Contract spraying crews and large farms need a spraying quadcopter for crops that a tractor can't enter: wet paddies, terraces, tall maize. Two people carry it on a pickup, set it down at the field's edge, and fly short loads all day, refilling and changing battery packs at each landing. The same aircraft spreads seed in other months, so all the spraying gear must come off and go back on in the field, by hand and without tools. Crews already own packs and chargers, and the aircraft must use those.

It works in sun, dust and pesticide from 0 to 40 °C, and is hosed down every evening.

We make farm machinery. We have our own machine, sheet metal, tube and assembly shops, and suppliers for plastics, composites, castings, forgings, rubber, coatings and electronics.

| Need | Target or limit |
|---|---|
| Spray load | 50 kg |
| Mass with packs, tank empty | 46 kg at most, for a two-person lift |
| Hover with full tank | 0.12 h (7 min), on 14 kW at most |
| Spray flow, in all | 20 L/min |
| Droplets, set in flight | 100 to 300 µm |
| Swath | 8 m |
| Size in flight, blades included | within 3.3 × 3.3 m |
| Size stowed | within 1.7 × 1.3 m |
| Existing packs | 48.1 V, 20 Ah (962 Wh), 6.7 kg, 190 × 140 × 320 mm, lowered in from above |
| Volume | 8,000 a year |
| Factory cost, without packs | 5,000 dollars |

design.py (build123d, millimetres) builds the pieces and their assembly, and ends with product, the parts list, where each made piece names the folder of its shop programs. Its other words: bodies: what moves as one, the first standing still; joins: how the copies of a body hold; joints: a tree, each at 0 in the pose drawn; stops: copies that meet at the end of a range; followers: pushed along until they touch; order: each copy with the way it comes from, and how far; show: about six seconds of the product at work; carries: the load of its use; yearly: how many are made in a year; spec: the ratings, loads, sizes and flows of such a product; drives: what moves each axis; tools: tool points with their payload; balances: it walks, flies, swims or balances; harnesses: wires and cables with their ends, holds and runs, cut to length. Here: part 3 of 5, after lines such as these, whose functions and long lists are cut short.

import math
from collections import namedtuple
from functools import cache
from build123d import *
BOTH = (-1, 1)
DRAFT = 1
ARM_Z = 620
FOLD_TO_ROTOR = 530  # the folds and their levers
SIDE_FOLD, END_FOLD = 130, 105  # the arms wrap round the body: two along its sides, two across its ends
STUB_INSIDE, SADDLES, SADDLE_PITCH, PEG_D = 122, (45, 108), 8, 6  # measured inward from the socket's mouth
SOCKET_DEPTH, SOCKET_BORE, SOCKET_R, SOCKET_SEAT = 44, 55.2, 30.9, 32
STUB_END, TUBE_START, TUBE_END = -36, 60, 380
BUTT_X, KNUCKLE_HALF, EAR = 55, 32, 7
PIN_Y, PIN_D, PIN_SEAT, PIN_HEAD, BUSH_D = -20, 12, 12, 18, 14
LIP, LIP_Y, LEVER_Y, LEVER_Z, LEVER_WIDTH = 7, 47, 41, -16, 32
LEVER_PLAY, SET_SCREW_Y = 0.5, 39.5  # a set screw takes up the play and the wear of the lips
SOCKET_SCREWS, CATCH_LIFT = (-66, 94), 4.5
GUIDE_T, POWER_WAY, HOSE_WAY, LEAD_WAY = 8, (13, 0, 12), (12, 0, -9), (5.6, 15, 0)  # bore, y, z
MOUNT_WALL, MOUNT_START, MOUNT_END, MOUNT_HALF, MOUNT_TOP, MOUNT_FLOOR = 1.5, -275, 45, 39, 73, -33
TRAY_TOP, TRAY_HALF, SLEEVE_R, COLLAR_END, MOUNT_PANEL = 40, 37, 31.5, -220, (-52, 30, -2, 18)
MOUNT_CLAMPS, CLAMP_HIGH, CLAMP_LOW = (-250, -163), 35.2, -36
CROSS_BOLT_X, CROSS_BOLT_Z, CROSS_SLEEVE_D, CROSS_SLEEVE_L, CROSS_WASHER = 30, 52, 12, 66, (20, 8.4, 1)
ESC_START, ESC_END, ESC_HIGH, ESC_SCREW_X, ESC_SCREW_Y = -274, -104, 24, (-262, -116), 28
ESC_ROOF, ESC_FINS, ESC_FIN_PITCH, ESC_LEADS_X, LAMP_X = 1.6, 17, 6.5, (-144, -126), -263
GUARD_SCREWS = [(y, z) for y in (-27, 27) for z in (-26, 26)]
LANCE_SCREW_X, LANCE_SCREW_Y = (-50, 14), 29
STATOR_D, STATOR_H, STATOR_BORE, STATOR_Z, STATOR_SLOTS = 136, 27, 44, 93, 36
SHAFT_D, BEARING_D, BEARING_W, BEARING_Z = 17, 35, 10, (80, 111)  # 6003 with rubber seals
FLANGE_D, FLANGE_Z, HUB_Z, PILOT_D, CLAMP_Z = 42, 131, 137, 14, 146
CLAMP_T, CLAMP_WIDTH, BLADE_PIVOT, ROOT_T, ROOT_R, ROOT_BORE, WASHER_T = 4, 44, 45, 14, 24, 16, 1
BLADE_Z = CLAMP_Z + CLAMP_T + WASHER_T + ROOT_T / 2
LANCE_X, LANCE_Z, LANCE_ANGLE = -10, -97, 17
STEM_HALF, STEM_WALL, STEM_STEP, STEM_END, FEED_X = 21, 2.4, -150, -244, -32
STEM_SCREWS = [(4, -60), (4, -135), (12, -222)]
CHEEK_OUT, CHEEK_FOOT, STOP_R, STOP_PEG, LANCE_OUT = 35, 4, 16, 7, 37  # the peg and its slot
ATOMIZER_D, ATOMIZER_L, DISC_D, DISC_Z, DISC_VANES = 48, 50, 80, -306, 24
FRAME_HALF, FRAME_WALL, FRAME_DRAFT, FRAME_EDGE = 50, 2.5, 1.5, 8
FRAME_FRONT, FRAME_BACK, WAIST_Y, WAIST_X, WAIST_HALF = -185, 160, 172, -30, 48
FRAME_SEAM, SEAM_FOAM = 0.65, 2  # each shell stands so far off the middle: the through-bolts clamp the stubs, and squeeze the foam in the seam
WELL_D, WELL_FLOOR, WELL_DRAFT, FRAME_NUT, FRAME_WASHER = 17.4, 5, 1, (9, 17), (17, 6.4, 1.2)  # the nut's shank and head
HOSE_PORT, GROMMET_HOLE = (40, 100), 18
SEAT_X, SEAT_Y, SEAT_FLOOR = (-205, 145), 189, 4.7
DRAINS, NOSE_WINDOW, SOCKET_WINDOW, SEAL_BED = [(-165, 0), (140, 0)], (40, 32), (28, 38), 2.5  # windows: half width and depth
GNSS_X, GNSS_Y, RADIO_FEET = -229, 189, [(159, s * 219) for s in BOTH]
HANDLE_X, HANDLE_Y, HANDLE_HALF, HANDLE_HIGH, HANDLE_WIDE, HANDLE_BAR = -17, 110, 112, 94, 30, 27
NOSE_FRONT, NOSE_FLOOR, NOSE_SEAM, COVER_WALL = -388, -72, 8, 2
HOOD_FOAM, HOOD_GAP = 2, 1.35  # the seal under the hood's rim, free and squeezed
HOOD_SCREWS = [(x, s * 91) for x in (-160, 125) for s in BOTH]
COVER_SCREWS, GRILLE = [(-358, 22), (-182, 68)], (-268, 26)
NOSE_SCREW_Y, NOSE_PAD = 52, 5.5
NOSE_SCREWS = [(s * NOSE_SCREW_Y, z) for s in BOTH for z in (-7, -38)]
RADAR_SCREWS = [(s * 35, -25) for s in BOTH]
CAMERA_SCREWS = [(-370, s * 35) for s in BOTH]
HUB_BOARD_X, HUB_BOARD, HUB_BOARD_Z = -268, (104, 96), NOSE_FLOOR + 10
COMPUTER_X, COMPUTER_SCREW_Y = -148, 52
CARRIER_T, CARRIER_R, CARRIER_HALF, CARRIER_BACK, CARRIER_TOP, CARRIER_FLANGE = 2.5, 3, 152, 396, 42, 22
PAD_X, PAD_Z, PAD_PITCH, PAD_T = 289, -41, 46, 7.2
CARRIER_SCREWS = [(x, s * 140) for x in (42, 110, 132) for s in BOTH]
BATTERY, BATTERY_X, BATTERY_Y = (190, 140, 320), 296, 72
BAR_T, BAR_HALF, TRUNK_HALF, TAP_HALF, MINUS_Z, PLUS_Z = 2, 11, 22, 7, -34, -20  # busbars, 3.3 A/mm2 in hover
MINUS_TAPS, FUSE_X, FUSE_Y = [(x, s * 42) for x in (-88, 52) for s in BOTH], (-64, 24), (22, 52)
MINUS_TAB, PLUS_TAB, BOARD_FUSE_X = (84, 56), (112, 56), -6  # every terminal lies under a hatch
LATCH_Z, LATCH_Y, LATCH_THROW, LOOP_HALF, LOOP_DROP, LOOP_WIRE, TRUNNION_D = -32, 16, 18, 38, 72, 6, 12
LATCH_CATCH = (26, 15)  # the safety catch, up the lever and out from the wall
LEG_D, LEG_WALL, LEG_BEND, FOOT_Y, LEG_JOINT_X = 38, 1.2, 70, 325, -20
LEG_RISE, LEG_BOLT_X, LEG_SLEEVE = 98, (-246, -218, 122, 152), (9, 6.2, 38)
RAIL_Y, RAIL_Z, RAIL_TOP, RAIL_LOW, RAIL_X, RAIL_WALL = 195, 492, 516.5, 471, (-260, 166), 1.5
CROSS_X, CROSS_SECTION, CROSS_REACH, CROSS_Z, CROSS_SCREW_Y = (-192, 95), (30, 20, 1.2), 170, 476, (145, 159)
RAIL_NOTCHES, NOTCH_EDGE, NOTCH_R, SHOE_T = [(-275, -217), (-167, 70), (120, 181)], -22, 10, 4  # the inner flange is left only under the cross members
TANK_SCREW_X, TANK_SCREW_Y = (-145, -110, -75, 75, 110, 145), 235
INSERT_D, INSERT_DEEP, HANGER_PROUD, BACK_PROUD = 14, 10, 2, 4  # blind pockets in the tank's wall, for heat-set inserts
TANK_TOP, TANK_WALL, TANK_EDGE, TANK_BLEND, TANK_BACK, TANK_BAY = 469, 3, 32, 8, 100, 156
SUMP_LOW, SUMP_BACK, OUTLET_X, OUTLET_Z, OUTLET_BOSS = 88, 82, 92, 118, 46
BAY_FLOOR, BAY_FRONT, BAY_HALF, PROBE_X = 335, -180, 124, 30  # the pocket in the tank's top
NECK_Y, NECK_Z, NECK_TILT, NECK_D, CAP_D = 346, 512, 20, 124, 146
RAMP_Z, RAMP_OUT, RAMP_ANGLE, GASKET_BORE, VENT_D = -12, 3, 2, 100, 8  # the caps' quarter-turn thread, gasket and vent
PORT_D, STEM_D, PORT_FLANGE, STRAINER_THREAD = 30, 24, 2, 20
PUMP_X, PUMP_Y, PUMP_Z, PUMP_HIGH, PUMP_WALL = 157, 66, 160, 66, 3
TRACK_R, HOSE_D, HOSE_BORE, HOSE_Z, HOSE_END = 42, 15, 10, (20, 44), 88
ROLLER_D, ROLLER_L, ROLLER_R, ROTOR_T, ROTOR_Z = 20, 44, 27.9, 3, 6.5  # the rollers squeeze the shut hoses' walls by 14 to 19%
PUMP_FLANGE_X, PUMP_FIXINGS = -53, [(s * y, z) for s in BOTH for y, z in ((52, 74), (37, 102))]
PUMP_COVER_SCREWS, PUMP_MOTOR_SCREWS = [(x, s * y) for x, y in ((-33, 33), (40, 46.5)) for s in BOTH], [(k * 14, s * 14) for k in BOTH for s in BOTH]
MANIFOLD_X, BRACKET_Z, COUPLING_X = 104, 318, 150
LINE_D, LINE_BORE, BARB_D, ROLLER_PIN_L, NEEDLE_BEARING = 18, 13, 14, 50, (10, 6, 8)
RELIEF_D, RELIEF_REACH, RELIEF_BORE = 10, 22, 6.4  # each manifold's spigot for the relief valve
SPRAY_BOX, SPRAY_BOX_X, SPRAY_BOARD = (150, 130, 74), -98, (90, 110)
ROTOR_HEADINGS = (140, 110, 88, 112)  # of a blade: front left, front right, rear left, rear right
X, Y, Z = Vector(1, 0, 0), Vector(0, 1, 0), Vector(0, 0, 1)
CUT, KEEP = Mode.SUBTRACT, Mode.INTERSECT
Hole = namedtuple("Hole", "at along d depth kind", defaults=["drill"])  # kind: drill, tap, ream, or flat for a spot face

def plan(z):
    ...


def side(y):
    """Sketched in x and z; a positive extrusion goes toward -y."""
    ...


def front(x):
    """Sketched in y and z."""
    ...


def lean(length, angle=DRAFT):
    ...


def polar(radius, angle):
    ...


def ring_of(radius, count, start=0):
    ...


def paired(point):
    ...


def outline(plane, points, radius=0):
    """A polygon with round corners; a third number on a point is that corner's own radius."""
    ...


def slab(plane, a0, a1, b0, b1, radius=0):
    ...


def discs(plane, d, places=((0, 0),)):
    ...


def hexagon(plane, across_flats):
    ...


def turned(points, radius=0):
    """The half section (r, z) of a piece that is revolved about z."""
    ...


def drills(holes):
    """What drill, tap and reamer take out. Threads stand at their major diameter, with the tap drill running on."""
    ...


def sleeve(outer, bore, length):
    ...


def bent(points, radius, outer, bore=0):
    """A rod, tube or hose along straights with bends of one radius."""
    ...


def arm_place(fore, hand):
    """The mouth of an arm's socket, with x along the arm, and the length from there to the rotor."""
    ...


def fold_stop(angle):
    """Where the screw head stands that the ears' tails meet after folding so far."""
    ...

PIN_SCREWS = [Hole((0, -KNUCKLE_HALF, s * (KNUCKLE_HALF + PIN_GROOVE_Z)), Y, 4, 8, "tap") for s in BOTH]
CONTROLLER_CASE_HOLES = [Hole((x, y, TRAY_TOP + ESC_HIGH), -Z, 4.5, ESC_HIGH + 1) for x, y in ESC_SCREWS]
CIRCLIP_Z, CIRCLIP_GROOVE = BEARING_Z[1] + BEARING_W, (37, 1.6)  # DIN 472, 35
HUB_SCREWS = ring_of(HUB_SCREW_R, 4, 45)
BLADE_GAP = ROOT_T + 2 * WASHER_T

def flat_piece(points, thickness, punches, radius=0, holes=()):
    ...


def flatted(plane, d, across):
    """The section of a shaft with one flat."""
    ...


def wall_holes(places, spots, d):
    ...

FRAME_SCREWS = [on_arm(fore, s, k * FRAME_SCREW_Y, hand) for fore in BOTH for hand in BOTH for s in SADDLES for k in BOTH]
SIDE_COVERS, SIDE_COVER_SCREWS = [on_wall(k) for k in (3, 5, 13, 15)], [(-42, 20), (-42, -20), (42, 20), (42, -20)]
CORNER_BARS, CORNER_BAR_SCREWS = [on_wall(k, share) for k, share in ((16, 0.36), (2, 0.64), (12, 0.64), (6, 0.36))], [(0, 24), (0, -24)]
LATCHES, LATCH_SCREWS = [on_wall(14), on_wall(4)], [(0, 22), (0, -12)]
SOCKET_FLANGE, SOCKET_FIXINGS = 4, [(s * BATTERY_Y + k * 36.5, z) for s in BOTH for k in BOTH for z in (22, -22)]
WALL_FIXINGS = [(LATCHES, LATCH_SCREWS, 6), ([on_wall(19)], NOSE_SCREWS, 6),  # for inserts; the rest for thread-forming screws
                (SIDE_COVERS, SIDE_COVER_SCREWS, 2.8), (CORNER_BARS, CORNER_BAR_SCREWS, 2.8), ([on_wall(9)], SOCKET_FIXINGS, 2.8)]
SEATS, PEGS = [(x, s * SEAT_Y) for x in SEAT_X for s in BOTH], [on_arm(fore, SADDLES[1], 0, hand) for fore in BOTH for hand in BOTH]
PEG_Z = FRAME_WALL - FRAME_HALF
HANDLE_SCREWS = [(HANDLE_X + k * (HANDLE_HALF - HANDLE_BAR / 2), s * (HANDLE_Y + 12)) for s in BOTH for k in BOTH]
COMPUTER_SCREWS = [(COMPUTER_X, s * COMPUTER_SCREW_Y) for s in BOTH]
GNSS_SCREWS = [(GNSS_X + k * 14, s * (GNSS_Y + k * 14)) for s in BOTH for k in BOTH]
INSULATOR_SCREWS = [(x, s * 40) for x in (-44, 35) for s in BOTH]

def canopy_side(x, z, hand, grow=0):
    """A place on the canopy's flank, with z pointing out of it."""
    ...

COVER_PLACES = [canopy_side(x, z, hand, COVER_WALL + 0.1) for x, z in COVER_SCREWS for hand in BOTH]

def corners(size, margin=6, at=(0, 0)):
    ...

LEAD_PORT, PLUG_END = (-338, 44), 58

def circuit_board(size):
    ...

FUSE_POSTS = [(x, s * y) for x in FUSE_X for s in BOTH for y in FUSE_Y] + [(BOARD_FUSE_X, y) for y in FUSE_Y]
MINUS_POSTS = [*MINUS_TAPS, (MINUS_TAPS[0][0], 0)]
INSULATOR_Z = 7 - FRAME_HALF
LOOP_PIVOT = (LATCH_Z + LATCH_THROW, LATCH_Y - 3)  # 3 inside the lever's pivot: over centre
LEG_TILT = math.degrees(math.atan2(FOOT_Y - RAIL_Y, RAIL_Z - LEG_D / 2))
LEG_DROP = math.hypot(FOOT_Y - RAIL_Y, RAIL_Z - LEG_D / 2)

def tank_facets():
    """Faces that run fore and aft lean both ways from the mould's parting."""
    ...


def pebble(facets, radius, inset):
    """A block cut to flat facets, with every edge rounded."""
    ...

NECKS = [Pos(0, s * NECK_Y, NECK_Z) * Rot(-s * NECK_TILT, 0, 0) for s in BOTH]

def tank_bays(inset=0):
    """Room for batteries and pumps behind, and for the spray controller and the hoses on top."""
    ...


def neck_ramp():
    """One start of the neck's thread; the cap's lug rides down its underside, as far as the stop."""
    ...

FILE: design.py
@cache
def tank_body(inset=0):
    i, r = inset, NECK_D / 2 - inset
    with BuildPart() as part:
        add(pebble(tank_facets(), TANK_EDGE, i))
        for bay in tank_bays(i):
            add(bay, mode=CUT)
            fillet(part.edges(Select.NEW), TANK_BLEND - i)
        add(pebble([((SUMP_BACK, 0, 0), (1, 0, 0)), ((0, 0, 230), (0, 0, 1)), ((0, 0, SUMP_LOW), (-0.55, 0, -1)), ((0, 0, SUMP_LOW), (0.02, 0, -1)),
                    *[((0, s * 36, SUMP_LOW), (k * 0.03, s, -0.6)) for s in BOTH for k in BOTH]], 14, i))
        fillet(part.edges(Select.NEW), TANK_BLEND + i)
        neck = revolve(turned([(0, -135), (r, -135), (r, -i, 6.5 - i), (0, -i)]), mode=Mode.PRIVATE)
        with Locations(*NECKS):
            add(neck)
        fillet(part.edges(Select.NEW), TANK_BLEND + i)
        revolve(outline(plan(OUTLET_Z), [(SUMP_BACK - 20, 0), (SUMP_BACK - 20, OUTLET_BOSS / 2 - i), (OUTLET_X - i, OUTLET_BOSS / 2 - i, 6 - i), (OUTLET_X - i, 0)]), Axis((0, 0, OUTLET_Z), X))
        fillet(part.edges(Select.NEW), 2 + i)
        if not inset:
            add([place * Rot(0, 0, a) * neck_ramp() for place in NECKS for a in (0, 180)])
    return part.part


TANK_HANGERS = [(x, s * TANK_SCREW_Y) for x in TANK_SCREW_X for s in BOTH]
BACK_FIXINGS = [(s * PUMP_Y + y, PUMP_Z + z) for s in BOTH for y, z in PUMP_FIXINGS] + [(s * 20, BRACKET_Z - 8) for s in BOTH]
FILLER_D = NECK_D - 20
TANK_HOLES = [Hole((PROBE_X, 0, BAY_FLOOR), -Z, PORT_D, 7, "flat"), Hole((OUTLET_X, 0, OUTLET_Z), -X, PORT_D, 6, "flat")]


@cache
def tank_skin(inset=0):
    """The wall closes round each insert, so no fixing reaches the liquid."""
    r, deep = INSERT_D / 2 + inset, INSERT_DEEP + inset
    with BuildPart() as part:
        add(tank_body(inset))
        cup = revolve(turned([(0, 1), (r + inset / 3, 1), (r, -deep, 1 + 1.1 * inset), (0, -deep)]), mode=Mode.PRIVATE)
        with Locations(*[Pos(x, y, TANK_TOP) for x, y in TANK_HANGERS], *[Pos(TANK_BACK, y, z) * Rot(0, 90, 0) for y, z in BACK_FIXINGS]):
            add(cup, mode=CUT)
        if inset:
            fillet(part.edges(Select.NEW), 0.4 * inset)
    return part.part


def make_tank():
    with BuildPart() as part:
        add(tank_skin())
        add(tank_skin(TANK_WALL), mode=CUT)
        for neck in NECKS:
            extrude(discs(Plane(neck).offset(1), FILLER_D), -6, mode=CUT)
        add(drills(TANK_HOLES), mode=CUT)
    return part.part


def cap_windows():
    """The room over each of the cap's two lugs, outside the gasket."""
    r = NECK_D / 2
    with BuildPart() as part:
        extrude(slab(plan(RAMP_Z - 1), r - 0.6, r + RAMP_OUT + 0.9, -9.5, 9.5), 20, taper=-DRAFT)
        split(bisect_by=Plane(Pos(0, 0, RAMP_Z - 0.04) * Rot(RAMP_ANGLE, 0, 0)))
    return [Rot(0, 0, a) * part.part for a in (0, 180)]


def make_filler_cap():
    r, bore, low, seat = CAP_D / 2, NECK_D / 2 + RAMP_OUT + 0.7, RAMP_Z - 3.5, GASKET_BORE / 2 + 0.5
    with BuildPart() as lugs:
        extrude(slab(plan(low), -bore - 0.3, bore + 0.3, -9, 9), 4.5, taper=-DRAFT)
        extrude(discs(plan(low), NECK_D + 1.6), 5, taper=DRAFT, mode=CUT)
    with BuildPart() as part:
        revolve(turned([(VENT_D / 2, 4.5), (r - 0.1, 4.5, 1.2), (r, 3), (r, 2), (bore + 3.1, 2), (bore + 2.8, -18), (bore + 0.3, -18), (bore, 2), (VENT_D / 2, 2)]))
        grip = extrude(slab(plan(2), bore + 2, r - 0.5, -1, 1), -18, taper=DRAFT, mode=Mode.PRIVATE)
        with PolarLocations(0, 24):
            add(grip)
        revolve(turned([(41, 4), (44, 4), (43.3, 6), (41.7, 6)]))
        revolve(turned([(seat - 1.7, 2.5), (seat, 2.5), (seat - 0.1, -3), (seat - 1.5, -3)]))  # the gasket is stretched over this spigot
        add(lugs.part)
        add(cap_windows(), mode=CUT)
    return part.part


def make_cap_gasket():
    return sleeve(NECK_D - 6, GASKET_BORE, 3)


def make_vent_valve():
    """A duckbill valve lets air in as the pumps draw, and no liquid out."""
    r = VENT_D / 2
    with BuildPart() as part:
        revolve(turned([(r - 1, 6), (r + 2.5, 6), (r + 2.5, 4.5), (r + 0.15, 4.5), (r + 0.15, 2), (r + 0.5, 2), (r - 0.5, -6), (r - 1.3, -6)]))
    return part.part


def make_drain_valve():
    return make_vent_valve()


def tank_insert(d, proud):
    """z = 0 is the wall's outside. It goes hot to its pocket's floor, and the melt fills its grooves. The knurl's teeth, 0.4 over the pocket, are not drawn"""
    r, deep = INSERT_D / 2 + 0.02, INSERT_DEEP
    grooves = [p for z in (-2, -5.5) for p in ((r, z), (r - 0.5, z - 1.2), (r, z - 1.2))]
    with BuildPart() as part:
        revolve(turned([(d / 2, proud), (r, proud), *grooves, (r, 1.5 - deep), (r - 1.1, -deep), (0, -deep), (0, 2 - deep), (d / 2, 2 - deep)]))
    return part.part


def make_hanger_insert():
    """Twelve carry the full tank, with 92 N each at full thrust."""
    return tank_insert(6, HANGER_PROUD)


def make_pump_insert():
    return tank_insert(5, BACK_PROUD)


def make_tank_grommet():
    """A top hat grommet: the fitting's stem squeezes its wall from 3.5 to 3."""
    r, bore, w = PORT_D / 2 + 0.25, STEM_D / 2 - 0.25, TANK_WALL + 0.5
    with BuildPart() as part:
        revolve(turned([(bore, PORT_FLANGE), (r + 2, PORT_FLANGE), (r + 2, 0), (r, 0), (r, -w), (r + 0.3, -w), (r - 0.8, -8), (bore, -8)]))
    return part.part


PORT_STEM = [(STEM_D / 2, PORT_FLANGE), (STEM_D / 2, -8.2), (STEM_D / 2 + 0.3, -8.2), (STEM_D / 2 - 0.6, -12)]  # with a barb behind the grommet


def make_level_probe():
    with BuildPart() as part:
        revolve(turned([(0, 16), (17, 16, 3), (17, PORT_FLANGE), *PORT_STEM, (5, -14), (5, -215), (0, -215)]))
    return part.part


def barb(d, length):
    """A hose tail along z, with a ridge behind its tip."""
    r = d / 2
    with BuildPart() as part:
        revolve(turned([(0, 0), (r, 0), (r, length - 4.5), (r + 0.5, length - 4), (r - 0.5, length), (0, length)]))
    return part.part


def make_tank_outlet():
    """A barb for each pump, and between them the seat of the strainer."""
    y = PUMP_Y - HOSE_R
    with BuildPart() as part:
        revolve(outline(plan(0), [(32, 0), (32, 14), (8, 14), (8, 18), (PORT_FLANGE, 18), *[(x, r) for r, x in PORT_STEM], (-14, PORT_STEM[-1][0]), (-14, 0)]), Axis.X)
        extrude(slab(front(8), -y - 10, y + 10, -10, 10, 6), 18)
        add([Pos(26, s * y) * Rot(0, 90, 0) * barb(BARB_D, 18) for s in BOTH])
        extrude(discs(front(-14), 18), 40, mode=CUT)
        extrude(discs(front(32), STRAINER_THREAD), -21, mode=CUT)
        extrude(slab(front(11), -y - 6, y + 6, -6, 6, 4), 12, mode=CUT)
        extrude(discs(front(20), 10, [(-y, 0), (y, 0)]), 24, mode=CUT)
    return part.part


def make_strainer_plug():
    """It screws out by hand, to be rinsed and to drain the tank. The mesh over its windows is not drawn"""
    r = STRAINER_THREAD / 2
    with BuildPart() as part:
        revolve(outline(plan(0), [(35, 0), (35, 14), (32, 14), (32, r), (23, r), (23, 8.9), (6, 8.9), (6, 7.5), (31, 7.5), (31, 0)]), Axis.X)
        extrude(slab(front(35), -2, 2, -13, 13, 1), 10)
        extrude(slab(side(0), 11, 22, -5.5, 5.5), 10, both=True, mode=CUT)
    return part.part


def rail_face(offset, z):
    """A point on one of the rail's side walls, which lean with the legs."""
    return offset / math.cos(math.radians(LEG_TILT)) - lean(z - RAIL_Z, LEG_TILT), z


def rail_section():
    a, b = LEG_D / 2 + 0.2, LEG_D / 2 + 0.2 + RAIL_WALL
    outer = [(-57, RAIL_LOW), (48, RAIL_LOW), (48, RAIL_LOW + 3), rail_face(b, RAIL_LOW + 3), rail_face(b, RAIL_TOP), rail_face(-b, RAIL_TOP), rail_face(-b, CROSS_Z), (-57, CROSS_Z)]
    roof = RAIL_TOP - 1.6
    thread_strip = [(5.5, roof), (5.5, RAIL_Z + a), (-10, RAIL_Z + a), (-10, roof)]
    return outer, [rail_face(a, RAIL_Z - a), rail_face(a, roof), *thread_strip, rail_face(-a, roof), rail_face(-a, RAIL_Z - a)]


def leg_normal(hand):
    return Vector(0, hand * polar(1, LEG_TILT)[0], polar(1, LEG_TILT)[1])


RAIL_HALF = LEG_D / 2 + 0.2 + RAIL_WALL
KEEPER_SCREWS = [(WAIST_X + k * 18, 197) for k in BOTH]


def rail_holes(hand):
    n = leg_normal(hand)
    return [*[Hole(tuple(Vector(x, hand * RAIL_Y, RAIL_Z) + n * RAIL_HALF), -n, 6.2, 2 * RAIL_HALF + 1) for x in LEG_BOLT_X],
            *[Hole((x, hand * y, RAIL_TOP), -Z, 5, 8, "tap") for x, y in [(x, SEAT_Y) for x in SEAT_X] + KEEPER_SCREWS],
            *[Hole((x, hand * y, CROSS_Z), -Z, 5, 8, "tap") for x in CROSS_X for y in CROSS_SCREW_Y],
            *[Hole((x, hand * TANK_SCREW_Y, RAIL_LOW + 3), -Z, 7.5, 4) for x in TANK_SCREW_X]]


def rail(hand):
    with BuildPart() as part:
        for points, mode in zip(rail_section(), (Mode.ADD, CUT)):
            extrude(outline(front(RAIL_X[0]), [(hand * (RAIL_Y + y), z) for y, z in points]), RAIL_X[1] - RAIL_X[0], mode=mode)
        for start, stop in RAIL_NOTCHES:
            extrude(slab(plan(RAIL_LOW), start, stop, hand * (RAIL_Y + NOTCH_EDGE), 0, NOTCH_R), CROSS_Z - RAIL_LOW, mode=CUT)
        add(drills(rail_holes(hand)), mode=CUT)
    return part.part


def make_rail_left():
    return rail(-1)


def make_rail_right():
    return rail(1)


SPRAY_BOX_FIXINGS, RIVET_HEAD = (-58, 58), 0.5
CROSS_MEMBER_HOLES = [*[Hole((0, s * y, z), way, d, 3) for y in CROSS_SCREW_Y for s in BOTH for z, way, d in ((0, Z, 5.5), (CROSS_SECTION[1], -Z, 10.5))],
                      *[Hole((0, y, CROSS_SECTION[1]), -Z, 6, 3) for y in SPRAY_BOX_FIXINGS]]


def make_cross_member():
    w, h, t = CROSS_SECTION
    with BuildPart() as part:
        extrude(slab(side(0), -w / 2, w / 2, 0, h), CROSS_REACH, both=True)
        extrude(slab(side(0), t - w / 2, w / 2 - t, t, h - t), CROSS_REACH, both=True, mode=CUT)
        add(drills(CROSS_MEMBER_HOLES), mode=CUT)
    return part.part


SHOE = [(-13, -16), (13, -16), (13, 16), (-13, 16)], SHOE_T, [(5.5, (0, y - sum(CROSS_SCREW_Y) / 2)) for y in CROSS_SCREW_Y], 3


def make_cross_shoe():
    """Lies inside a cross member's end, and takes the screws' pull out to its side walls."""
    return flat_piece(*SHOE)


def make_rivet_nut():
    with BuildPart() as part:
        revolve(turned([(2, 0), (3.5, 0), (3.5, -RIVET_HEAD), (3.03, -RIVET_HEAD), (3.03, -9), (2, -9)]))
    return part.part


def make_seat_post():
    """The platform stands on four of these; their noses take the shear."""
    top = ARM_Z - FRAME_HALF - RAIL_TOP
    with BuildPart() as part:
        revolve(turned([(2.7, 0), (7.2, 0), (7.8, top - 3), (13.5, top - 3), (15, 0), (18, 0), (18, 2), (16.5, top, 2), (7.85, top), (7.8, top + 3), (6.5, top + 7), (5.2, top + 7), (4.6, SEAT_FLOOR), (2.7, SEAT_FLOOR)]))
    return part.part


KEEPER_L, KEEPER_BAR = 60, (WAIST_Y + LOOP_PIVOT[1], ARM_Z + LOOP_PIVOT[0] - LOOP_DROP - RAIL_TOP)
KEEPER_SECTION = [(-7.1, 0), (23, 0), (23, 3), (-3.1, 3), *[(y, KEEPER_BAR[1] + z) for y, z in ((-3.1, LOOP_WIRE / 2), (3.1, LOOP_WIRE / 2), (3.1, 0.5), (6.5, 0.5), (6.5, 7), (-7.1, 7))]]
KEEPER_HOLES = [Hole((x - WAIST_X, y - KEEPER_BAR[0], 3), -Z, 5.5, 4) for x, y in KEEPER_SCREWS]


def make_latch_keeper():
    with BuildPart() as part:
        extrude(outline(front(0), KEEPER_SECTION), KEEPER_L / 2, both=True)
        add(drills(KEEPER_HOLES), mode=CUT)
    return part.part


HOSE_R, PUMP_FACE = TRACK_R - HOSE_D / 2, 50


def pump_outline(z, grow):
    r = TRACK_R + grow
    with BuildSketch(plan(z)) as sketch:
        Circle(r)
        add(outline(plan(0), [(0, -r, 0), (PUMP_FACE - PUMP_WALL + grow, -r), (PUMP_FACE - PUMP_WALL + grow, r), (0, r, 0)], 1 + max(grow, 0)))
    return sketch.sketch


PUMP_HOUSING_HOLES = [Hole((PUMP_FLANGE_X, y, z), X, 5.5, 5) for y, z in PUMP_FIXINGS]

def make_pump_housing(machined=True):
    roof, x, r, top = PUMP_HIGH - PUMP_WALL, PUMP_FLANGE_X, HOSE_D / 2, HOSE_Z[1] + HOSE_D / 2
    with BuildPart() as part:
        extrude(pump_outline(roof, PUMP_WALL + 0.5), -roof, taper=0.5)
        extrude(discs(plan(roof), 7.6, PUMP_COVER_SCREWS), -roof, taper=0.5)
        extrude(slab(plan(roof), PUMP_FACE - 3, PUMP_FACE + 0.5, -47, 47, 1), -roof, taper=0.5)  # the hoses' collars bear on this face
        extrude(pump_outline(0, 0.3), roof, taper=0.5, mode=CUT)
        for y in (-HOSE_R, HOSE_R):  # with the cover off, the hoses slide out of these slots
            extrude(outline(front(PUMP_FACE + 1), [(y - r - 0.6, 0), (y + r + 0.6, 0), (y + r, top, r - 0.2), (y - r, top, r - 0.2)]), -6, mode=CUT)
        extrude(outline(plan(roof), [(x, -62, 1), (x + 8, -62), (0, -52), (PUMP_FACE + 1.5, -52), (PUMP_FACE + 1.5, 52), (0, 52), (x + 8, 62), (x, 62, 1)], 6), PUMP_WALL)
        loft([slab(plan(PUMP_HIGH), x, x + 4, -61, 61), slab(plan(82), x + 0.14, x + 3.86, -60, 60), slab(plan(112), x + 0.41, x + 3.59, -42, 42)], ruled=True)
        for s in BOTH:  # gussets
            loft([slab(plan(PUMP_HIGH), x + 2, -20, s * 25 - 1.5, s * 25 + 1.5), slab(plan(108), x + 2.4, x + 5, s * 25 - 1, s * 25 + 1)])
        extrude(discs(plan(roof), 22.1), PUMP_WALL, mode=CUT)
        extrude(discs(plan(roof), 4.5, PUMP_MOTOR_SCREWS), PUMP_WALL, mode=CUT)
        extrude(discs(plan(0), 3.05, PUMP_COVER_SCREWS), 18, taper=0.5, mode=CUT)
        extrude(discs(plan(PUMP_HIGH), 4.8, PUMP_COVER_SCREWS), 20 - PUMP_HIGH, taper=0.5, mode=CUT)
        if machined:
            add(drills(PUMP_HOUSING_HOLES), mode=CUT)
    return part.part


PUMP_SEAT = (18.95, 0.5, 5)  # bore, floor and depth, for a 6800 bearing


def make_pump_cover(machined=True):
    with BuildPart() as part:
        extrude(pump_outline(0, PUMP_WALL), -3)
        extrude(discs(plan(0), 10, PUMP_COVER_SCREWS), -3)
        extrude(pump_outline(0, 0.2), 2, taper=2)  # a spigot lines its bearing up with the motor
        extrude(pump_outline(2, -2), -2, taper=2, mode=CUT)
        extrude(discs(plan(0), 24.5), 5.5, taper=2)
        for y in (-HOSE_R, HOSE_R):  # tongues shut the hoses' slots
            extrude(slab(plan(0), PUMP_FACE - 3, PUMP_FACE - 0.3, y - 7, y + 7), HOSE_Z[0] - HOSE_D / 2, taper=DRAFT)
        extrude(discs(plan(PUMP_SEAT[1]), PUMP_SEAT[0] - (0 if machined else 0.6)), PUMP_SEAT[2], mode=CUT)
        extrude(discs(plan(-0.5), 16), 1, mode=CUT)
        extrude(discs(plan(0), 3.8, PUMP_COVER_SCREWS), -3, mode=CUT)
    return part.part


def make_pump_motor():
    with BuildPart() as part:
        revolve(turned([(5.05, 10), (5.05, -2.5), (11, -2.5), (11, 0), (28, 0), (28, 26), (26, 27), (26, 52), (29, 53), (29, 62, 2), (12, 64), (11, 76), (0, 76), (0, 10)]))
        extrude(discs(plan(27), 6, ring_of(27, 4, 45)), 35)
        extrude(discs(plan(0), 4, PUMP_MOTOR_SCREWS), 9, mode=CUT)
    return part.part


def make_pump_shaft():
    with BuildPart() as part:
        extrude(flatted(plan(0.5 - PUMP_HIGH), 10, 9), ROTOR_Z + ROLLER_PIN_L + 0.1)
        extrude(discs(plan(9.9), 10), ROTOR_Z + ROLLER_PIN_L + 0.6 - PUMP_HIGH - 9.9)
    return part.part


ROLLERS = ring_of(ROLLER_R, 3)
ROTOR_OUTLINE = [(*tuple(Vector(x, y).rotate(Axis.Z, angle))[:2], 7) for angle in (0, 120, 240) for x, y in ((ROLLER_R + 8, -7.5), (ROLLER_R + 8, 7.5), polar(10, 60))]
ROTOR_PLATE_HOLES = [Hole((x, y, ROTOR_T), -Z, 5.97, ROTOR_T + 2, "ream") for x, y in ROLLERS]


def make_rotor_plate():
    with BuildPart() as part:
        extrude(outline(plan(0), ROTOR_OUTLINE), ROTOR_T)
        extrude(flatted(plan(0), 10, 9), ROTOR_T, mode=CUT)
        add(drills(ROTOR_PLATE_HOLES), mode=CUT)
    return part.part


ROLLER = (ROLLER_D, NEEDLE_BEARING[0], ROLLER_L)


def make_rotor_shim():
    return sleeve(13, 10.1, 1)


def make_roller_pin():
    return standard(f"ISO2338 6x{ROLLER_PIN_L}")


def make_pump_roller():
    return sleeve(*ROLLER)


def make_roller_bearing():
    outer, bore, width = NEEDLE_BEARING
    return sleeve(outer + 0.06, bore + 0.04, width)


def make_hose_collar():
    """Bonded on the hose; it takes the rollers' drag to the housing's face."""
    with BuildPart() as part:
        extrude(discs(front(0), 19), 11.5)
        for x in (0, 3.3, 6.6, 9.9):
            extrude(discs(front(x), HOSE_Z[1] - HOSE_Z[0] - 0.2), 1.6)
        extrude(discs(front(0), HOSE_D + 0.06), 11.5, mode=CUT)
    return part.part


def make_pump_hose():
    """Drawn round, though the rollers pinch it flat"""
    with BuildPart() as part:
        with BuildLine() as way:
            Line((HOSE_END, HOSE_R), (0, HOSE_R))
            CenterArc((0, 0), HOSE_R, 90, 180)
            Line((0, -HOSE_R), (HOSE_END, -HOSE_R))
        with BuildSketch(front(HOSE_END)), Locations((HOSE_R, 0)):
            Circle(HOSE_D / 2)
            Circle(HOSE_BORE / 2, mode=CUT)
        sweep(path=way.wire())
    return part.part


MANIFOLD_Z, MANIFOLD_TIP = sum(HOSE_Z) / 2, 42
MANIFOLD_BARBS = [(0, z - MANIFOLD_Z) for z in HOSE_Z]


def manifold_bore():
    with BuildPart() as part:
        extrude(discs(plan(MANIFOLD_TIP), 10.4), -MANIFOLD_TIP - 19, taper=0.6)
    return part.part


def make_manifold():
    with BuildPart() as part:
        revolve(turned([(0, -24), (10, -23, 1), (10, -19.5), (7.5, -19), (7.5, 23), (BARB_D / 2, 24), (BARB_D / 2 - 0.15, MANIFOLD_TIP - 2), (BARB_D / 2 - 0.6, MANIFOLD_TIP),
                        (0, MANIFOLD_TIP)]))
        add([Pos(0, y, z) * Rot(0, -90, 0) * barb(HOSE_BORE + 1, 32) for y, z in MANIFOLD_BARBS])
        extrude(discs(front(0), RELIEF_D), RELIEF_REACH)
        add(manifold_bore(), mode=CUT)
        extrude(discs(front(-32), 7.8, MANIFOLD_BARBS), 32, taper=0.6, mode=CUT)
        extrude(discs(front(RELIEF_REACH), RELIEF_BORE), -RELIEF_REACH, taper=0.6, mode=CUT)
    return part.part


def make_relief_valve():
    """Joins a pump's manifolds, and lets liquid back from the delivery, toward +y, to the suction. It's drawn shut."""
    ports, x = [(s * HOSE_R, 0) for s in BOTH], RELIEF_REACH + 5
    with BuildPart() as part:
        extrude(discs(front(9), 17, ports), x)
        extrude(discs(side(HOSE_R + 14), 15, [(x, 0)]), 2 * HOSE_R + 14)
        extrude(discs(front(9), RELIEF_D - 0.08, ports), RELIEF_REACH - 8.8, mode=CUT)
        extrude(discs(front(9), RELIEF_BORE, ports), x - 8, mode=CUT)
        for y in (HOSE_R, -3):
            extrude(discs(side(y), 6, [(x, 0)]), HOSE_R - 3, mode=CUT)
    return part.part


def make_flow_meter():
    with BuildPart() as part:
        extrude(discs(plan(0), 20), 44)
        extrude(slab(front(-11), -19, 19, 5, 41, 7), 26)
        extrude(discs(front(-11), 8, corners((38, 36), 3, (0, 23))), 27)
        add(Pos(0, 0, 44) * barb(BARB_D, 16))
        extrude(discs(plan(0), BARB_D - 0.08), 18, mode=CUT)
        extrude(discs(plan(0), 10), 60, mode=CUT)
    return part.part


METER_Z, LINE_X = PUMP_Z + MANIFOLD_Z + 24, PUMP_X + MANIFOLD_X


def make_suction_hose():
    return bent([(LINE_X, 0, PUMP_Z + MANIFOLD_Z - 24), (LINE_X, 0, OUTLET_Z), (OUTLET_X + 26, 0, OUTLET_Z)], 32, LINE_D, LINE_BORE)


def make_delivery_hose():
    return bent([(LINE_X, 0, METER_Z + 44), (LINE_X, 0, BRACKET_Z), (COUPLING_X + 14, 0, BRACKET_Z)], 40, LINE_D, LINE_BORE)


def hose_clip(d):
    with BuildPart() as part:
        extrude(discs(plan(-3), d + 1.4), 6)
        extrude(slab(plan(-3), 0, d / 2 + 4, -3.5, 3.5), 6)
        extrude(discs(plan(-3), d - 0.2), 6, mode=CUT)
    return part.part


def make_pump_hose_clamp():
    return hose_clip(HOSE_D)


def make_line_clamp():
    return hose_clip(LINE_D)


BRACKET_T, BRACKET_HALF, BRACKET_SHELF, BRACKET_LOW, BRACKET_REACH, BRACKET_WINDOW = 2, 116, 14, -20, 70, (16, 60, -46, 46)
BRACKET_PORTS = [(COUPLING_X - TANK_BACK - BACK_PROUD, s * (PUMP_Y + HOSE_R)) for s in BOTH] + paired((-PUMP_FLANGE_X, PUMP_Y))


def make_hose_bracket():
    t, z = BRACKET_T, BRACKET_SHELF
    with BuildPart() as part:
        extrude(outline(side(0), [(0, BRACKET_LOW), (t, BRACKET_LOW), (t, z, 3), (BRACKET_REACH, z), (BRACKET_REACH, z + t), (0, z + t, 3 + t)]), BRACKET_HALF, both=True)
        extrude(discs(plan(z), 18, BRACKET_PORTS), t, mode=CUT)
        extrude(slab(plan(z), *BRACKET_WINDOW), t, mode=CUT)
        extrude(discs(front(0), 5.5, [(y, high - BRACKET_Z) for y, high in BACK_FIXINGS[-2:]]), t, mode=CUT)
    return part.part


def make_hose_coupling():
    """A panel elbow with a quick coupling, where the platform's hose leaves the module."""
    z = BRACKET_SHELF
    with BuildPart() as part:
        revolve(turned([(0, -11), (12, -11, 3), (12, z), (8.9, z), (8.9, z + BRACKET_T), (9.5, z + BRACKET_T), (8.5, z + 7), (8.5, z + 20), (0, z + 20)]))
        add(Rot(0, 90, 0) * barb(BARB_D, 30))
        extrude(discs(front(0), 10), 30, mode=CUT)
        extrude(discs(plan(-6), 8), z + 26, mode=CUT)
    return part.part


SPRAY_BOX_Z = CROSS_Z + CROSS_SECTION[1] + RIVET_HEAD
SPRAY_LID_SCREWS, SPRAY_PORTS, SPRAY_PORT_Z = corners((SPRAY_BOX[0] - 20, SPRAY_BOX[1] + 24)), (-44, -22, 0, 22, 44), -16
SPRAY_BOX_HOLES = [*[Hole((SPRAY_BOX[0] / 2, y, SPRAY_PORT_Z), -X, 12, 4) for y in SPRAY_PORTS]]


def make_spray_box(machined=True):
    a, b, deep = SPRAY_BOX[0] / 2, SPRAY_BOX[1] / 2, SPRAY_BOX[2]
    with BuildPart() as part:
        extrude(slab(plan(0), -a, a, -b, b, 10), -deep, taper=DRAFT)
        extrude(slab(plan(0), CROSS_X[0] - SPRAY_BOX_X - 12, a + 4, -b - 12, b + 12, 8), 3)
        for y in SPRAY_BOX_FIXINGS:  # ribbed arms reach the rear cross member
            extrude(slab(plan(0), a - 8, CROSS_X[1] - SPRAY_BOX_X + 8, y - 7, y + 7, 4), 3)
            extrude(slab(plan(0), a - 8, CROSS_X[1] - SPRAY_BOX_X - 17, y - 1.3, y + 1.3), -17, taper=DRAFT)
        extrude(discs(plan(0), 6.5, SPRAY_LID_SCREWS), -6, taper=DRAFT)
        extrude(slab(plan(3), 2 - a, a - 2, 2 - b, b - 2, 8), -deep - 1, taper=DRAFT, mode=CUT)
        extrude(discs(plan(10 - deep), 6.5, corners(SPRAY_BOARD)), -8.5, taper=-DRAFT)
        extrude(discs(plan(10 - deep), 2.3, corners(SPRAY_BOARD)), -8.7, taper=0.5, mode=CUT)
        extrude(discs(plan(3), 2.4, SPRAY_LID_SCREWS), -9, taper=0.5, mode=CUT)
        extrude(discs(plan(0), 5, [(x - SPRAY_BOX_X, y) for x in CROSS_X for y in SPRAY_BOX_FIXINGS]), 3, mode=CUT)
        if machined:
            add(drills(SPRAY_BOX_HOLES), mode=CUT)
    return part.part


def make_spray_board():
    return circuit_board(SPRAY_BOARD)


def gland(bore):
    """A rubber cable gland that snaps into a hole of 12; z = 0 is the wall's outside."""
    with BuildPart() as part:
        revolve(turned([(bore / 2, -6), (5.5, -6), (6.8, -2.1), (6, -2.1), (6, 0), (8.5, 0), (8, 3), (bore / 2 + 1.5, 9), (bore / 2, 9)]))
    return part.part


def make_lead_gland():
    return gland(5.6)


def make_sensor_gland():
    return gland(4.2)


LID_PORT = (-32, -30)


def box_outline(z, inset):
    a, b = SPRAY_BOX[0] / 2 - inset, SPRAY_BOX[1] / 2 - inset
    return slab(plan(z), -a, a, -b, b, 10 - inset)


def make_lid_seal():
    """Foam strip round the lid's spigot; the box squeezes it from 3 to 2."""
    with BuildPart() as part:
        extrude(box_outline(-0.5, 1.06), -5, taper=DRAFT)
        extrude(box_outline(-0.5, 4.06), -5, taper=DRAFT, mode=CUT)
    return part.part


def make_spray_lid():
    a, b = SPRAY_BOX[0] / 2, SPRAY_BOX[1] / 2
    with BuildPart() as part:
        extrude(slab(plan(0), -a - 4, a + 4, -b - 12, b + 12, 8), 2)
        extrude(box_outline(0, 4.05), -6, taper=DRAFT)
        extrude(box_outline(-6, 5.6), 6, taper=DRAFT, mode=CUT)
        extrude(discs(plan(0), 12, [LID_PORT]), 2, mode=CUT)
        extrude(discs(plan(0), 3.3, SPRAY_LID_SCREWS), 2, mode=CUT)
    return part.part


HEADS = {"ISO4762": {3: (5.5, 3, 2.5), 4: (7, 4, 3), 5: (8.5, 5, 4), 6: (10, 6, 5), 8: (13, 8, 6)},  # across, high, key
         "ISO7380": {3: (5.7, 1.65, 2), 4: (7.6, 2.2, 2.5), 5: (9.5, 2.75, 3), 6: (10.5, 3.3, 4), 8: (14, 4.4, 5)},
         "TAPPING": {2.9: (5.5, 2.4, 2), 3.5: (6.6, 2.9, 2.5)}}
NUTS = {4: (7, 3.2, 5), 5: (8, 4.7, 6.2), 6: (10, 5.2, 7), 8: (13, 6.8, 9.2)}  # across flats, hexagon's height, whole height


@cache
def standard(name):
    """A screw, nut, washer, insert or pin by its standard's name."""
    kind, size = name.split()
    d, *length = map(float, size.lstrip("M").split("x"))
    if kind in ("DIN137", "INSERT"):
        profile = [(d / 2 + 0.15, 0), (d, 0), (d, 0.5), (d / 2 + 0.15, 0.5)] if kind == "DIN137" else [(d / 2, 0), (d / 2 + 0.5, 0), (d / 2 + 0.5, -length[0]), (d / 2, -length[0])]
    with BuildPart() as part:
        if kind in HEADS:
            across, high, key = HEADS[kind][d]
            crown = [(across / 2, 0.9 * high), (0.45 * across, high)] if kind == "ISO4762" else [(across / 2, 0.25 * high), (0.4 * across, 0.7 * high), (0.27 * across, high)]
            revolve(turned([(0, -length[0]), (0.38 * d, -length[0]), (d / 2, 0.12 * d - length[0]), (d / 2, 0), (across / 2, 0), *crown, (0, high)]))
            extrude(hexagon(plan(high), key), -0.55 * high, mode=CUT)
        elif kind == "ISO10511":
            flats, hexagon_high, high = NUTS[d]
            extrude(hexagon(plan(0), flats), hexagon_high)
            extrude(discs(plan(0), 0.9 * flats), high)
            extrude(discs(plan(0), d), high, mode=CUT)
        elif kind == "ISO4017":
            extrude(hexagon(plan(0), NUTS[d][0]), d * 2 / 3)
            extrude(discs(plan(0), d), -length[0])
        elif kind == "ISO4026":
            revolve(turned([(0, 0), (d / 2, 0), (d / 2, 0.1 * d - length[0]), (0.4 * d, -length[0]), (0, -length[0])]))
            extrude(hexagon(plan(0), d / 2), -0.6 * d, mode=CUT)
        elif kind == "ISO2338":
            extrude(discs(plan(0), d), length[0])
        else:
            revolve(turned(profile))
    return part.part


def make_motor_bearing_outer():
    return sleeve(BEARING_D, 23.2, BEARING_W)


def make_motor_bearing_inner():
    return sleeve(22.8, SHAFT_D, BEARING_W)


def make_pump_bearing_outer():
    with BuildPart() as part:
        revolve(turned([(6.65, 0), (9.5, 0), (9.5, 5), (6.65, 5), (6.65, 3), (5.95, 3), (5.95, 2), (6.65, 2)]))
    return part.part


def make_pump_bearing_inner():
    with BuildPart() as part:
        revolve(turned([(5, 0), (6.45, 0), (6.45, 1.96), (5.9, 1.96), (5.9, 3.04), (6.45, 3.04), (6.45, 5), (5, 5)]))
    return part.part


def make_circlip():
    with BuildPart() as part:
        revolve(turned([(15, 0), (CIRCLIP_GROOVE[0] / 2, 0), (CIRCLIP_GROOVE[0] / 2, 1.5), (15, 1.5)]), revolution_arc=330)
    return part.part


# ---- Where the copies stand
def facing(point, way):
    """At a point, with z along the way: for a screw, the way that its head looks."""
    return Plane(point, z_dir=way).location


def at_level(points, z, way=Z):
    return [facing((x, y, z), way) for x, y in points]


def on(frames, *places):
    return [frame * place for frame in frames for place in places]


def heads(holes, proud=0):
    return [facing(Vector(h.at) - h.along * proud, -h.along) for h in holes]


ARMS = [(fore, hand) for fore in BOTH for hand in BOTH]
ARM_NAMES = ["front left", "front right", "rear left", "rear right"]
CLOCKWISE = [fore * hand > 0 for fore, hand in ARMS]
ROOTS = [arm_place(*arm)[0] for arm in ARMS]
TIPS = [arm_place(*arm)[0] * Pos(arm_place(*arm)[1], 0) for arm in ARMS]
FOLDS = on(TIPS, Pos(-FOLD_TO_ROTOR, 0))
FOLD_ANGLES = [END_FOLD if fore == hand else SIDE_FOLD for fore, hand in ARMS]
LEVERS = on(FOLDS, Pos(BUTT_X, 0))
CATCHES = on(LEVERS, facing((-LIP - 0.1, LEVER_Y, -LEVER_Z), -X))
GUIDES = [place for root, fold in zip(ROOTS, FOLDS) for place in (root * Pos(12 - STUB_INSIDE, 0), fold * Pos(TUBE_END - 70, 0))]
ROTORS = [Pos(tip.position) * Rot(0, 0, heading) for tip, heading in zip(TIPS, ROTOR_HEADINGS)]
BLADE_PIVOTS = on(ROTORS, *[Rot(0, 0, a) * Pos(BLADE_PIVOT, 0, BLADE_Z) for a in (0, 180)])
CW_PIVOTS, CCW_PIVOTS = ([p for n, p in enumerate(BLADE_PIVOTS) if CLOCKWISE[n // 2] == hand] for hand in (True, False))
LANCES = on(TIPS[2:], Pos(LANCE_X, 0, LANCE_Z) * Rot(0, -LANCE_ANGLE, 0))
KNOBS = [Pos(0, s * (STEM_HALF + 4), 0) * Rot(-90 * s, 0, 0) for s in BOTH]
BODY = [Pos(0, 0, ARM_Z)]
HANDLES = [Pos(HANDLE_X, s * HANDLE_Y, ARM_Z + FRAME_HALF) * Rot(0, 0, 90 + 90 * s) * Rot(0.5, 0, 0) for s in BOTH]
EYE_X = [SIDE_COVER_SCREWS[n][0] for n in (2, 0, 2, 0)]  # the outer end of each side cover
PADS = [Plane((PAD_X, s * (CARRIER_HALF - CARRIER_T), ARM_Z + PAD_Z), x_dir=Z if s > 0 else -X, z_dir=Y * -s).location for s in BOTH]
SEAM_PLACE = on(BODY, Pos(0, 0, FRAME_SEAM - SEAM_FOAM / 2))  # the strips are stuck to the upper shell
LATCH_PLACES = on(BODY, *LATCHES)
LOOPS = on(LATCH_PLACES, Pos(0, *LOOP_PIVOT))
LATCH_CATCHES = on(LATCH_PLACES, facing((17.6, *LATCH_CATCH), X))
LEGS = [Pos(0, s * RAIL_Y, RAIL_Z) * Rot(90 + s * LEG_TILT, 0, 0) for s in BOTH]
LEG_JOINTS = [leg_place * Pos(LEG_JOINT_X, LEG_RISE - LEG_DROP) * Rot(90 - 90 * s, 0, 0) for leg_place, s in zip(LEGS, BOTH)]  # z points inward
KEEPERS = [Pos(WAIST_X, s * KEEPER_BAR[0], RAIL_TOP) * Rot(0, 0, 90 - 90 * s) for s in BOTH]
PUMPS = [Pos(PUMP_X, s * PUMP_Y, PUMP_Z) for s in BOTH]
SUCTION_Y, DELIVERY_Y = PUMP_Y - HOSE_R, PUMP_Y + HOSE_R
SPRAY_PLACE = [Pos(SPRAY_BOX_X, 0, SPRAY_BOX_Z)]
MODULE_PORT = at_level([LEAD_PORT], ARM_Z + NOSE_FLOOR, -Z)
GLANDS = on(SPRAY_PLACE, *heads(SPRAY_BOX_HOLES, lean(SPRAY_PORT_Z)), Pos(*LID_PORT, 5))
CLAMP_TOP = CLAMP_Z + 2 * CLAMP_T + BLADE_GAP

STANDARD = {
    "Socket screw": "ISO7380 M4x6", "Pin screw": "ISO4026 M4x6", "Stop screw": "ISO4762 M5x6", "Set screw": "ISO4026 M6x10", "Lever bolt": "ISO7380 M5x40", "Lever washer": "DIN137 M5", "Lever nut": "ISO10511 M5",
    "Mount screw": "ISO7380 M5x45", "Mount lug screw": "ISO7380 M5x20", "Cross bolt": "ISO7380 M8x90", "Cross nut": "ISO10511 M8",
    "Controller screw": "ISO7380 M4x30", "Guard screw": "ISO4762 M4x10", "Shaft screw": "ISO7380 M8x16", "Hub screw": "ISO7380 M6x40",
    "Blade bolt": "ISO7380 M8x35", "Blade nut": "ISO10511 M8", "Cheek screw": "ISO4762 M4x10", "Stem screw": "TAPPING 3.5x32",
    "Lance bolt": "ISO4017 M6x65", "Lance nut": "ISO10511 M6", "Disc screw": "ISO7380 M3x8", "Frame screw": "ISO4762 M6x10",
    "Stub peg": "ISO2338 6x22", "Frame insert": "INSERT M5x6", "Hood insert": "INSERT M4x8", "Antenna insert": "INSERT M8x8",
    "Side cover screw": "TAPPING 3.5x9.5", "Corner screw": "TAPPING 3.5x9.5", "Antenna screw": "TAPPING 3.5x13", "Handle bolt": "ISO7380 M6x20",
    "Handle nut": "ISO10511 M6", "Hood screw": "ISO7380 M4x8", "Cover screw": "TAPPING 2.9x9.5", "Nose screw": "ISO7380 M5x12",
    "Radar screw": "ISO7380 M5x12", "Camera screw": "ISO4762 M4x10", "Computer screw": "TAPPING 3.5x13", "Board screw": "TAPPING 2.9x9.5",
    "Insulator screw": "TAPPING 3.5x9.5", "Battery socket screw": "TAPPING 3.5x13", "Guide screw": "TAPPING 3.5x9.5", "Pad screw": "TAPPING 3.5x8",
    "Carrier screw": "ISO4762 M5x8", "Carrier back screw": "ISO7380 M4x8", "Latch screw": "ISO7380 M5x10", "Loop nut": "ISO10511 M6",
    "Keeper screw": "ISO7380 M5x8", "Seat screw": "ISO4762 M5x10", "Cross member screw": "ISO7380 M5x10", "Leg bolt": "ISO7380 M6x50",
    "Leg nut": "ISO10511 M6", "Leg clamp screw": "ISO7380 M4x16", "Leg clamp nut": "ISO10511 M4", "Tie bolt": "ISO7380 M5x40", "Tie nut": "ISO10511 M5", "Tank screw": "ISO7380 M6x12",
    "Pump screw": "ISO7380 M5x12", "Bracket screw": "ISO7380 M5x10", "Pump motor screw": "ISO7380 M4x8", "Pump cover screw": "TAPPING 3.5x13",
    "Spray box screw": "ISO7380 M4x12", "Spray lid screw": "TAPPING 2.9x9.5"}

PLACES = {
    "Frame bottom": BODY,
    "Frame top": BODY,
    "Frame screw": at_level(FRAME_SCREWS, ARM_Z - WELL_FLOOR - FRAME_WASHER[2], -Z),
    "Frame nut": at_level(FRAME_SCREWS, ARM_Z + WELL_FLOOR),
    "Frame washer": at_level(FRAME_SCREWS, ARM_Z - WELL_FLOOR, -Z),
    "Well cap": at_level(FRAME_SCREWS, ARM_Z + FRAME_HALF - 3),
    "Stub peg": at_level(PEGS, ARM_Z + PEG_Z),
    "Drain valve": at_level(DRAINS, ARM_Z - FRAME_HALF - 2),
    "Front seal": SEAM_PLACE,
    "Back seal": SEAM_PLACE,
    "Side seal": on(SEAM_PLACE, Pos(), Rot(180, 0, 0)),
    "Stub seal": on(ROOTS, facing((-2 * FRAME_WALL, 0, 0), -X)),
    "Frame insert": on(BODY, *heads(wall_holes(*WALL_FIXINGS[0]), -0.1), *[facing((FRAME_FRONT - lean(NOSE_SEAM - z - 3, 0.6), y, z), -X) for y, z in NOSE_SCREWS],
                       *at_level(CARRIER_SCREWS, -FRAME_HALF, -Z)),
    "Hood insert": at_level(HOOD_SCREWS, ARM_Z + FRAME_HALF + HOOD_GAP),
    "Antenna insert": at_level(RADIO_FEET, ARM_Z + FRAME_HALF),
    "Hose grommet": at_level(paired(HOSE_PORT), ARM_Z - FRAME_HALF),
    "Front stub": on(ROOTS[:2], Pos(-STUB_INSIDE, 0)),
    "Rear stub": on(ROOTS[2:], Pos(-STUB_INSIDE, 0)),
    "Stub knuckle": FOLDS,
    "Arm knuckle": FOLDS,
    "Socket screw": on(FOLDS, *[facing((x, s * SOCKET_SEAT, 0), Y * s) for x in SOCKET_SCREWS for s in BOTH]),
    "Fold pin": on(FOLDS, *[facing((0, PIN_Y, s * KNUCKLE_HALF), Z * s) for s in BOTH]),
    "Pin screw": on(FOLDS, *heads(PIN_SCREWS, -1)),
    "Fold bush": on(FOLDS, *[facing((0, PIN_Y, s * (KNUCKLE_HALF + 0.1)), Z * s) for s in BOTH]),
    "Fold lever": LEVERS,
    "Stop screw": [fold * facing((*fold_stop(angle), s * KNUCKLE_HALF), Z * s) for fold, angle in zip(FOLDS, FOLD_ANGLES) for s in BOTH],
    "Set screw": on(LEVERS, facing((LIP + 10, SET_SCREW_Y, 0), X)),
    "Catch body": CATCHES,
    "Catch pin": CATCHES,
    "Cable guide": GUIDES,
    "Hose way plug": on(GUIDES[:4:2], Pos(0, *HOSE_WAY[1:])),
    "Lead way plug": on(GUIDES[:4:2], Pos(0, *LEAD_WAY[1:])),
    "Lever bolt": on(LEVERS, facing((-LEVER_WIDTH / 2, LEVER_Y, LEVER_Z), -X)),
    "Lever washer": on(LEVERS, facing((LEVER_WIDTH / 2, LEVER_Y, LEVER_Z), X)),
    "Lever nut": on(LEVERS, facing((LEVER_WIDTH / 2 + 0.5, LEVER_Y, LEVER_Z), X)),
    "Arm tube": on(FOLDS, Pos(TUBE_START, 0)),
    "Mount left": TIPS,
    "Mount right": TIPS,
    "Mount screw": on(TIPS, *[facing((x, -TRAY_HALF, CLAMP_HIGH), -Y) for x in MOUNT_CLAMPS]),
    "Mount lug screw": on(TIPS, *[facing((x, -10, CLAMP_LOW), -Y) for x in MOUNT_CLAMPS]),
    "Cross sleeve": on(TIPS, *[facing((s * CROSS_BOLT_X, -CROSS_SLEEVE_L / 2, CROSS_BOLT_Z), Y) for s in BOTH]),
    "Cross washer": on(TIPS, *[facing((k * CROSS_BOLT_X, s * MOUNT_HALF, CROSS_BOLT_Z), Y * s) for k in BOTH for s in BOTH]),
    "Cross bolt": on(TIPS, *[facing((s * CROSS_BOLT_X, -MOUNT_HALF - CROSS_WASHER[2], CROSS_BOLT_Z), -Y) for s in BOTH]),
    "Cross nut": on(TIPS, *[facing((s * CROSS_BOLT_X, MOUNT_HALF + CROSS_WASHER[2], CROSS_BOLT_Z), Y) for s in BOTH]),
    "Controller module": TIPS,
    "Controller case": TIPS,
    "Lamp cover": on(TIPS, Pos(LAMP_X, 0, TRAY_TOP + ESC_HIGH)),
    "Controller screw": on(TIPS, *heads(CONTROLLER_CASE_HOLES)),
    "Guard": on(TIPS, Pos(MOUNT_END, 0)),
    "Guard screw": on(TIPS, *[facing((MOUNT_END + 3, y, z), X) for y, z in GUARD_SCREWS]),
    "Motor base": TIPS,
    "Phase grommet": TIPS,
    "Stator": TIPS,
    "Motor bearing outer": on(TIPS, *[Pos(0, 0, z) for z in BEARING_Z]),
    "Motor bearing inner": on(ROTORS, *[Pos(0, 0, z) for z in BEARING_Z]),
    "Outer spacer": on(TIPS, Pos(0, 0, BEARING_Z[0] + BEARING_W)),
    "Inner spacer": on(ROTORS, Pos(0, 0, BEARING_Z[0] + BEARING_W)),
    "Circlip": on(TIPS, Pos(0, 0, CIRCLIP_Z)),
    "Motor shaft": ROTORS,
    "Shaft washer": on(ROTORS, facing((0, 0, BEARING_Z[0]), -Z)),
    "Shaft screw": on(ROTORS, facing((0, 0, BEARING_Z[0] - 2), -Z)),
    "Motor bell": ROTORS,
    "Magnet ring": on(ROTORS, Pos(0, 0, STATOR_Z - 1)),
    "Clamp plate": on(ROTORS, Pos(0, 0, CLAMP_Z), Pos(0, 0, CLAMP_TOP - CLAMP_T)),
    "Clamp block": on(ROTORS, Pos(0, 0, CLAMP_Z + CLAMP_T)),
    "Hub screw": on(ROTORS, *at_level(HUB_SCREWS, CLAMP_TOP)),
    "Blade cw": CW_PIVOTS,
    "Blade ccw": CCW_PIVOTS,
    "Blade core cw": CW_PIVOTS,
    "Blade core ccw": CCW_PIVOTS,
    "Blade sleeve": on(BLADE_PIVOTS, Pos(0, 0, -BLADE_GAP / 2)),
    "Blade washer": on(BLADE_PIVOTS, Pos(0, 0, -BLADE_GAP / 2), Pos(0, 0, ROOT_T / 2)),
    "Blade bolt": on(BLADE_PIVOTS, Pos(0, 0, CLAMP_TOP - BLADE_Z)),
    "Blade nut": on(BLADE_PIVOTS, facing((0, 0, CLAMP_Z - BLADE_Z), -Z)),
    "Cheek left": TIPS[2:],
    "Cheek right": TIPS[2:],
    "Cheek screw": on(TIPS[2:], *at_level([(x, s * LANCE_SCREW_Y) for x in LANCE_SCREW_X for s in BOTH], MOUNT_FLOOR - CHEEK_FOOT + 0.25, -Z)),
    "Stem left": LANCES,
    "Stem right": LANCES,
    "Stem screw": on(LANCES, *[facing((x, -STEM_HALF, z), -Y) for x, z in STEM_SCREWS]),
    "Lance knob": on(LANCES, *KNOBS),
    "Lance bolt": on(LANCES, KNOBS[0] * Pos(0, 0, 4)),
    "Lance nut": on(LANCES, KNOBS[1] * Pos(0, 0, 4)),
    "Feed valve": on(LANCES, Pos(FEED_X, 0)),
    "Atomizer motor": LANCES,
    "Atomizer shaft": LANCES,
    "Spray disc": on(LANCES, Pos(0, 0, DISC_Z)),
    "Disc screw": on(LANCES, facing((0, 0, DISC_Z), -Z)),
    "Side cover": on(BODY, *SIDE_COVERS),
    "Lashing eye": on(BODY, *[cover * Pos(x, 0, 2) for cover, x in zip(SIDE_COVERS, EYE_X)]),
    "Side cover screw": on(BODY, *[cover * Pos(x, y, 3 if x == eye else 2) for cover, eye in zip(SIDE_COVERS, EYE_X) for x, y in SIDE_COVER_SCREWS]),
    "Corner bar": on(BODY, *[place * Rot(0, 0, turn) for place, turn in zip(CORNER_BARS, (180, 0, 0, 180))]),
    "Corner screw": on(on(BODY, *CORNER_BARS), *at_level(CORNER_BAR_SCREWS, 2)),
    "Radio antenna": at_level(RADIO_FEET, ARM_Z + FRAME_HALF),
    "GNSS antenna": [Pos(GNSS_X, s * GNSS_Y, ARM_Z + FRAME_HALF) * Rot(0, 0, 45 - 45 * s) for s in BOTH],
    "Antenna screw": at_level(GNSS_SCREWS, ARM_Z + FRAME_HALF + 5),
    "Handle": HANDLES,
    "Handle bolt": at_level(HANDLE_SCREWS, ARM_Z + FRAME_HALF - 6, -Z),
    "Handle nut": at_level(HANDLE_SCREWS, ARM_Z + FRAME_HALF + 4.5),
    "Nose": BODY,
    "Nose seal": on(BODY, Pos(FRAME_FRONT - SEAL_BED, 0, NOSE_SEAM) * Rot(0, 0.6, 0)),
    "Nose screw": on(BODY, *[facing((FRAME_FRONT - NOSE_PAD - lean(NOSE_SEAM - z, 0.6), y, z), -X) for y, z in NOSE_SCREWS]),
    "Module socket": MODULE_PORT,
    "Socket nut": MODULE_PORT,
    "Module plug": MODULE_PORT,
    "Radar": BODY,
    "Radar screw": on(BODY, *[facing((NOSE_FRONT + 4.5 + lean(NOSE_SEAM - z, 0.6), y, z), X) for y, z in RADAR_SCREWS]),
    "Camera unit": BODY,
    "Camera screw": at_level(CAMERA_SCREWS, ARM_Z + NOSE_FLOOR + 2.5),
    "Hood seal": BODY,
    "Hood": BODY,
    "Hood grille": on(BODY, *[canopy_side(*GRILLE, hand).location for hand in BOTH]),
    "Hood screw": at_level(HOOD_SCREWS, ARM_Z + FRAME_HALF + HOOD_GAP + 3),
    "Red cover": BODY,
    "Cover screw": on(BODY, *[p.location for p in COVER_PLACES]),
    "Flight computer": [Pos(COMPUTER_X, 0, ARM_Z + FRAME_HALF)],
    "Computer screw": at_level(COMPUTER_SCREWS, ARM_Z + FRAME_HALF + 3),
    "Distribution board": [Pos(HUB_BOARD_X, 0, ARM_Z + HUB_BOARD_Z)],
    "Spray board": on(SPRAY_PLACE, Pos(0, 0, 10 - SPRAY_BOX[2])),
    "Board screw": at_level(corners(HUB_BOARD, at=(HUB_BOARD_X, 0)), ARM_Z + HUB_BOARD_Z + 1.6) + on(SPRAY_PLACE, *at_level(corners(SPRAY_BOARD), 11.6 - SPRAY_BOX[2])),
    "Busbar insulator": BODY,
    "Insulator screw": at_level(INSULATOR_SCREWS, ARM_Z + INSULATOR_Z + 2.5),

    "Terminal insert": on(BODY, *at_level(MINUS_POSTS, MINUS_Z), *at_level(FUSE_POSTS[::2], PLUS_Z), *at_level(FUSE_POSTS[1::2], PLUS_Z + BAR_T)),
    "Minus busbar": [Pos(0, 0, ARM_Z + MINUS_Z)],
    "Plus busbar": [Pos(0, 0, ARM_Z + PLUS_Z)],
    "Arm fuse": [Pos(x, s * sum(FUSE_Y) / 2, ARM_Z + PLUS_Z + BAR_T) for x in FUSE_X for s in BOTH],
    "Board fuse": [Pos(BOARD_FUSE_X, sum(FUSE_Y) / 2, ARM_Z + PLUS_Z + BAR_T)],
    "Terminal screw": on(BODY, *at_level(MINUS_POSTS + paired(MINUS_TAB), MINUS_Z + BAR_T), *at_level(paired(PLUS_TAB), PLUS_Z + BAR_T), *at_level(FUSE_POSTS, PLUS_Z + BAR_T + 1)),
    "Socket left": [Pos(0, -BATTERY_Y, ARM_Z)],
    "Socket right": [Pos(0, BATTERY_Y, ARM_Z)],
    "Socket seal": [Pos(0, s * BATTERY_Y, ARM_Z) for s in BOTH],
    "Battery socket screw": on(BODY, *[facing((FRAME_BACK + SOCKET_FLANGE, y, z), X) for y, z in SOCKET_FIXINGS]),
    "Carrier left": BODY,
    "Carrier right": BODY,
    "Carrier back": BODY,
    "Carrier front": BODY,
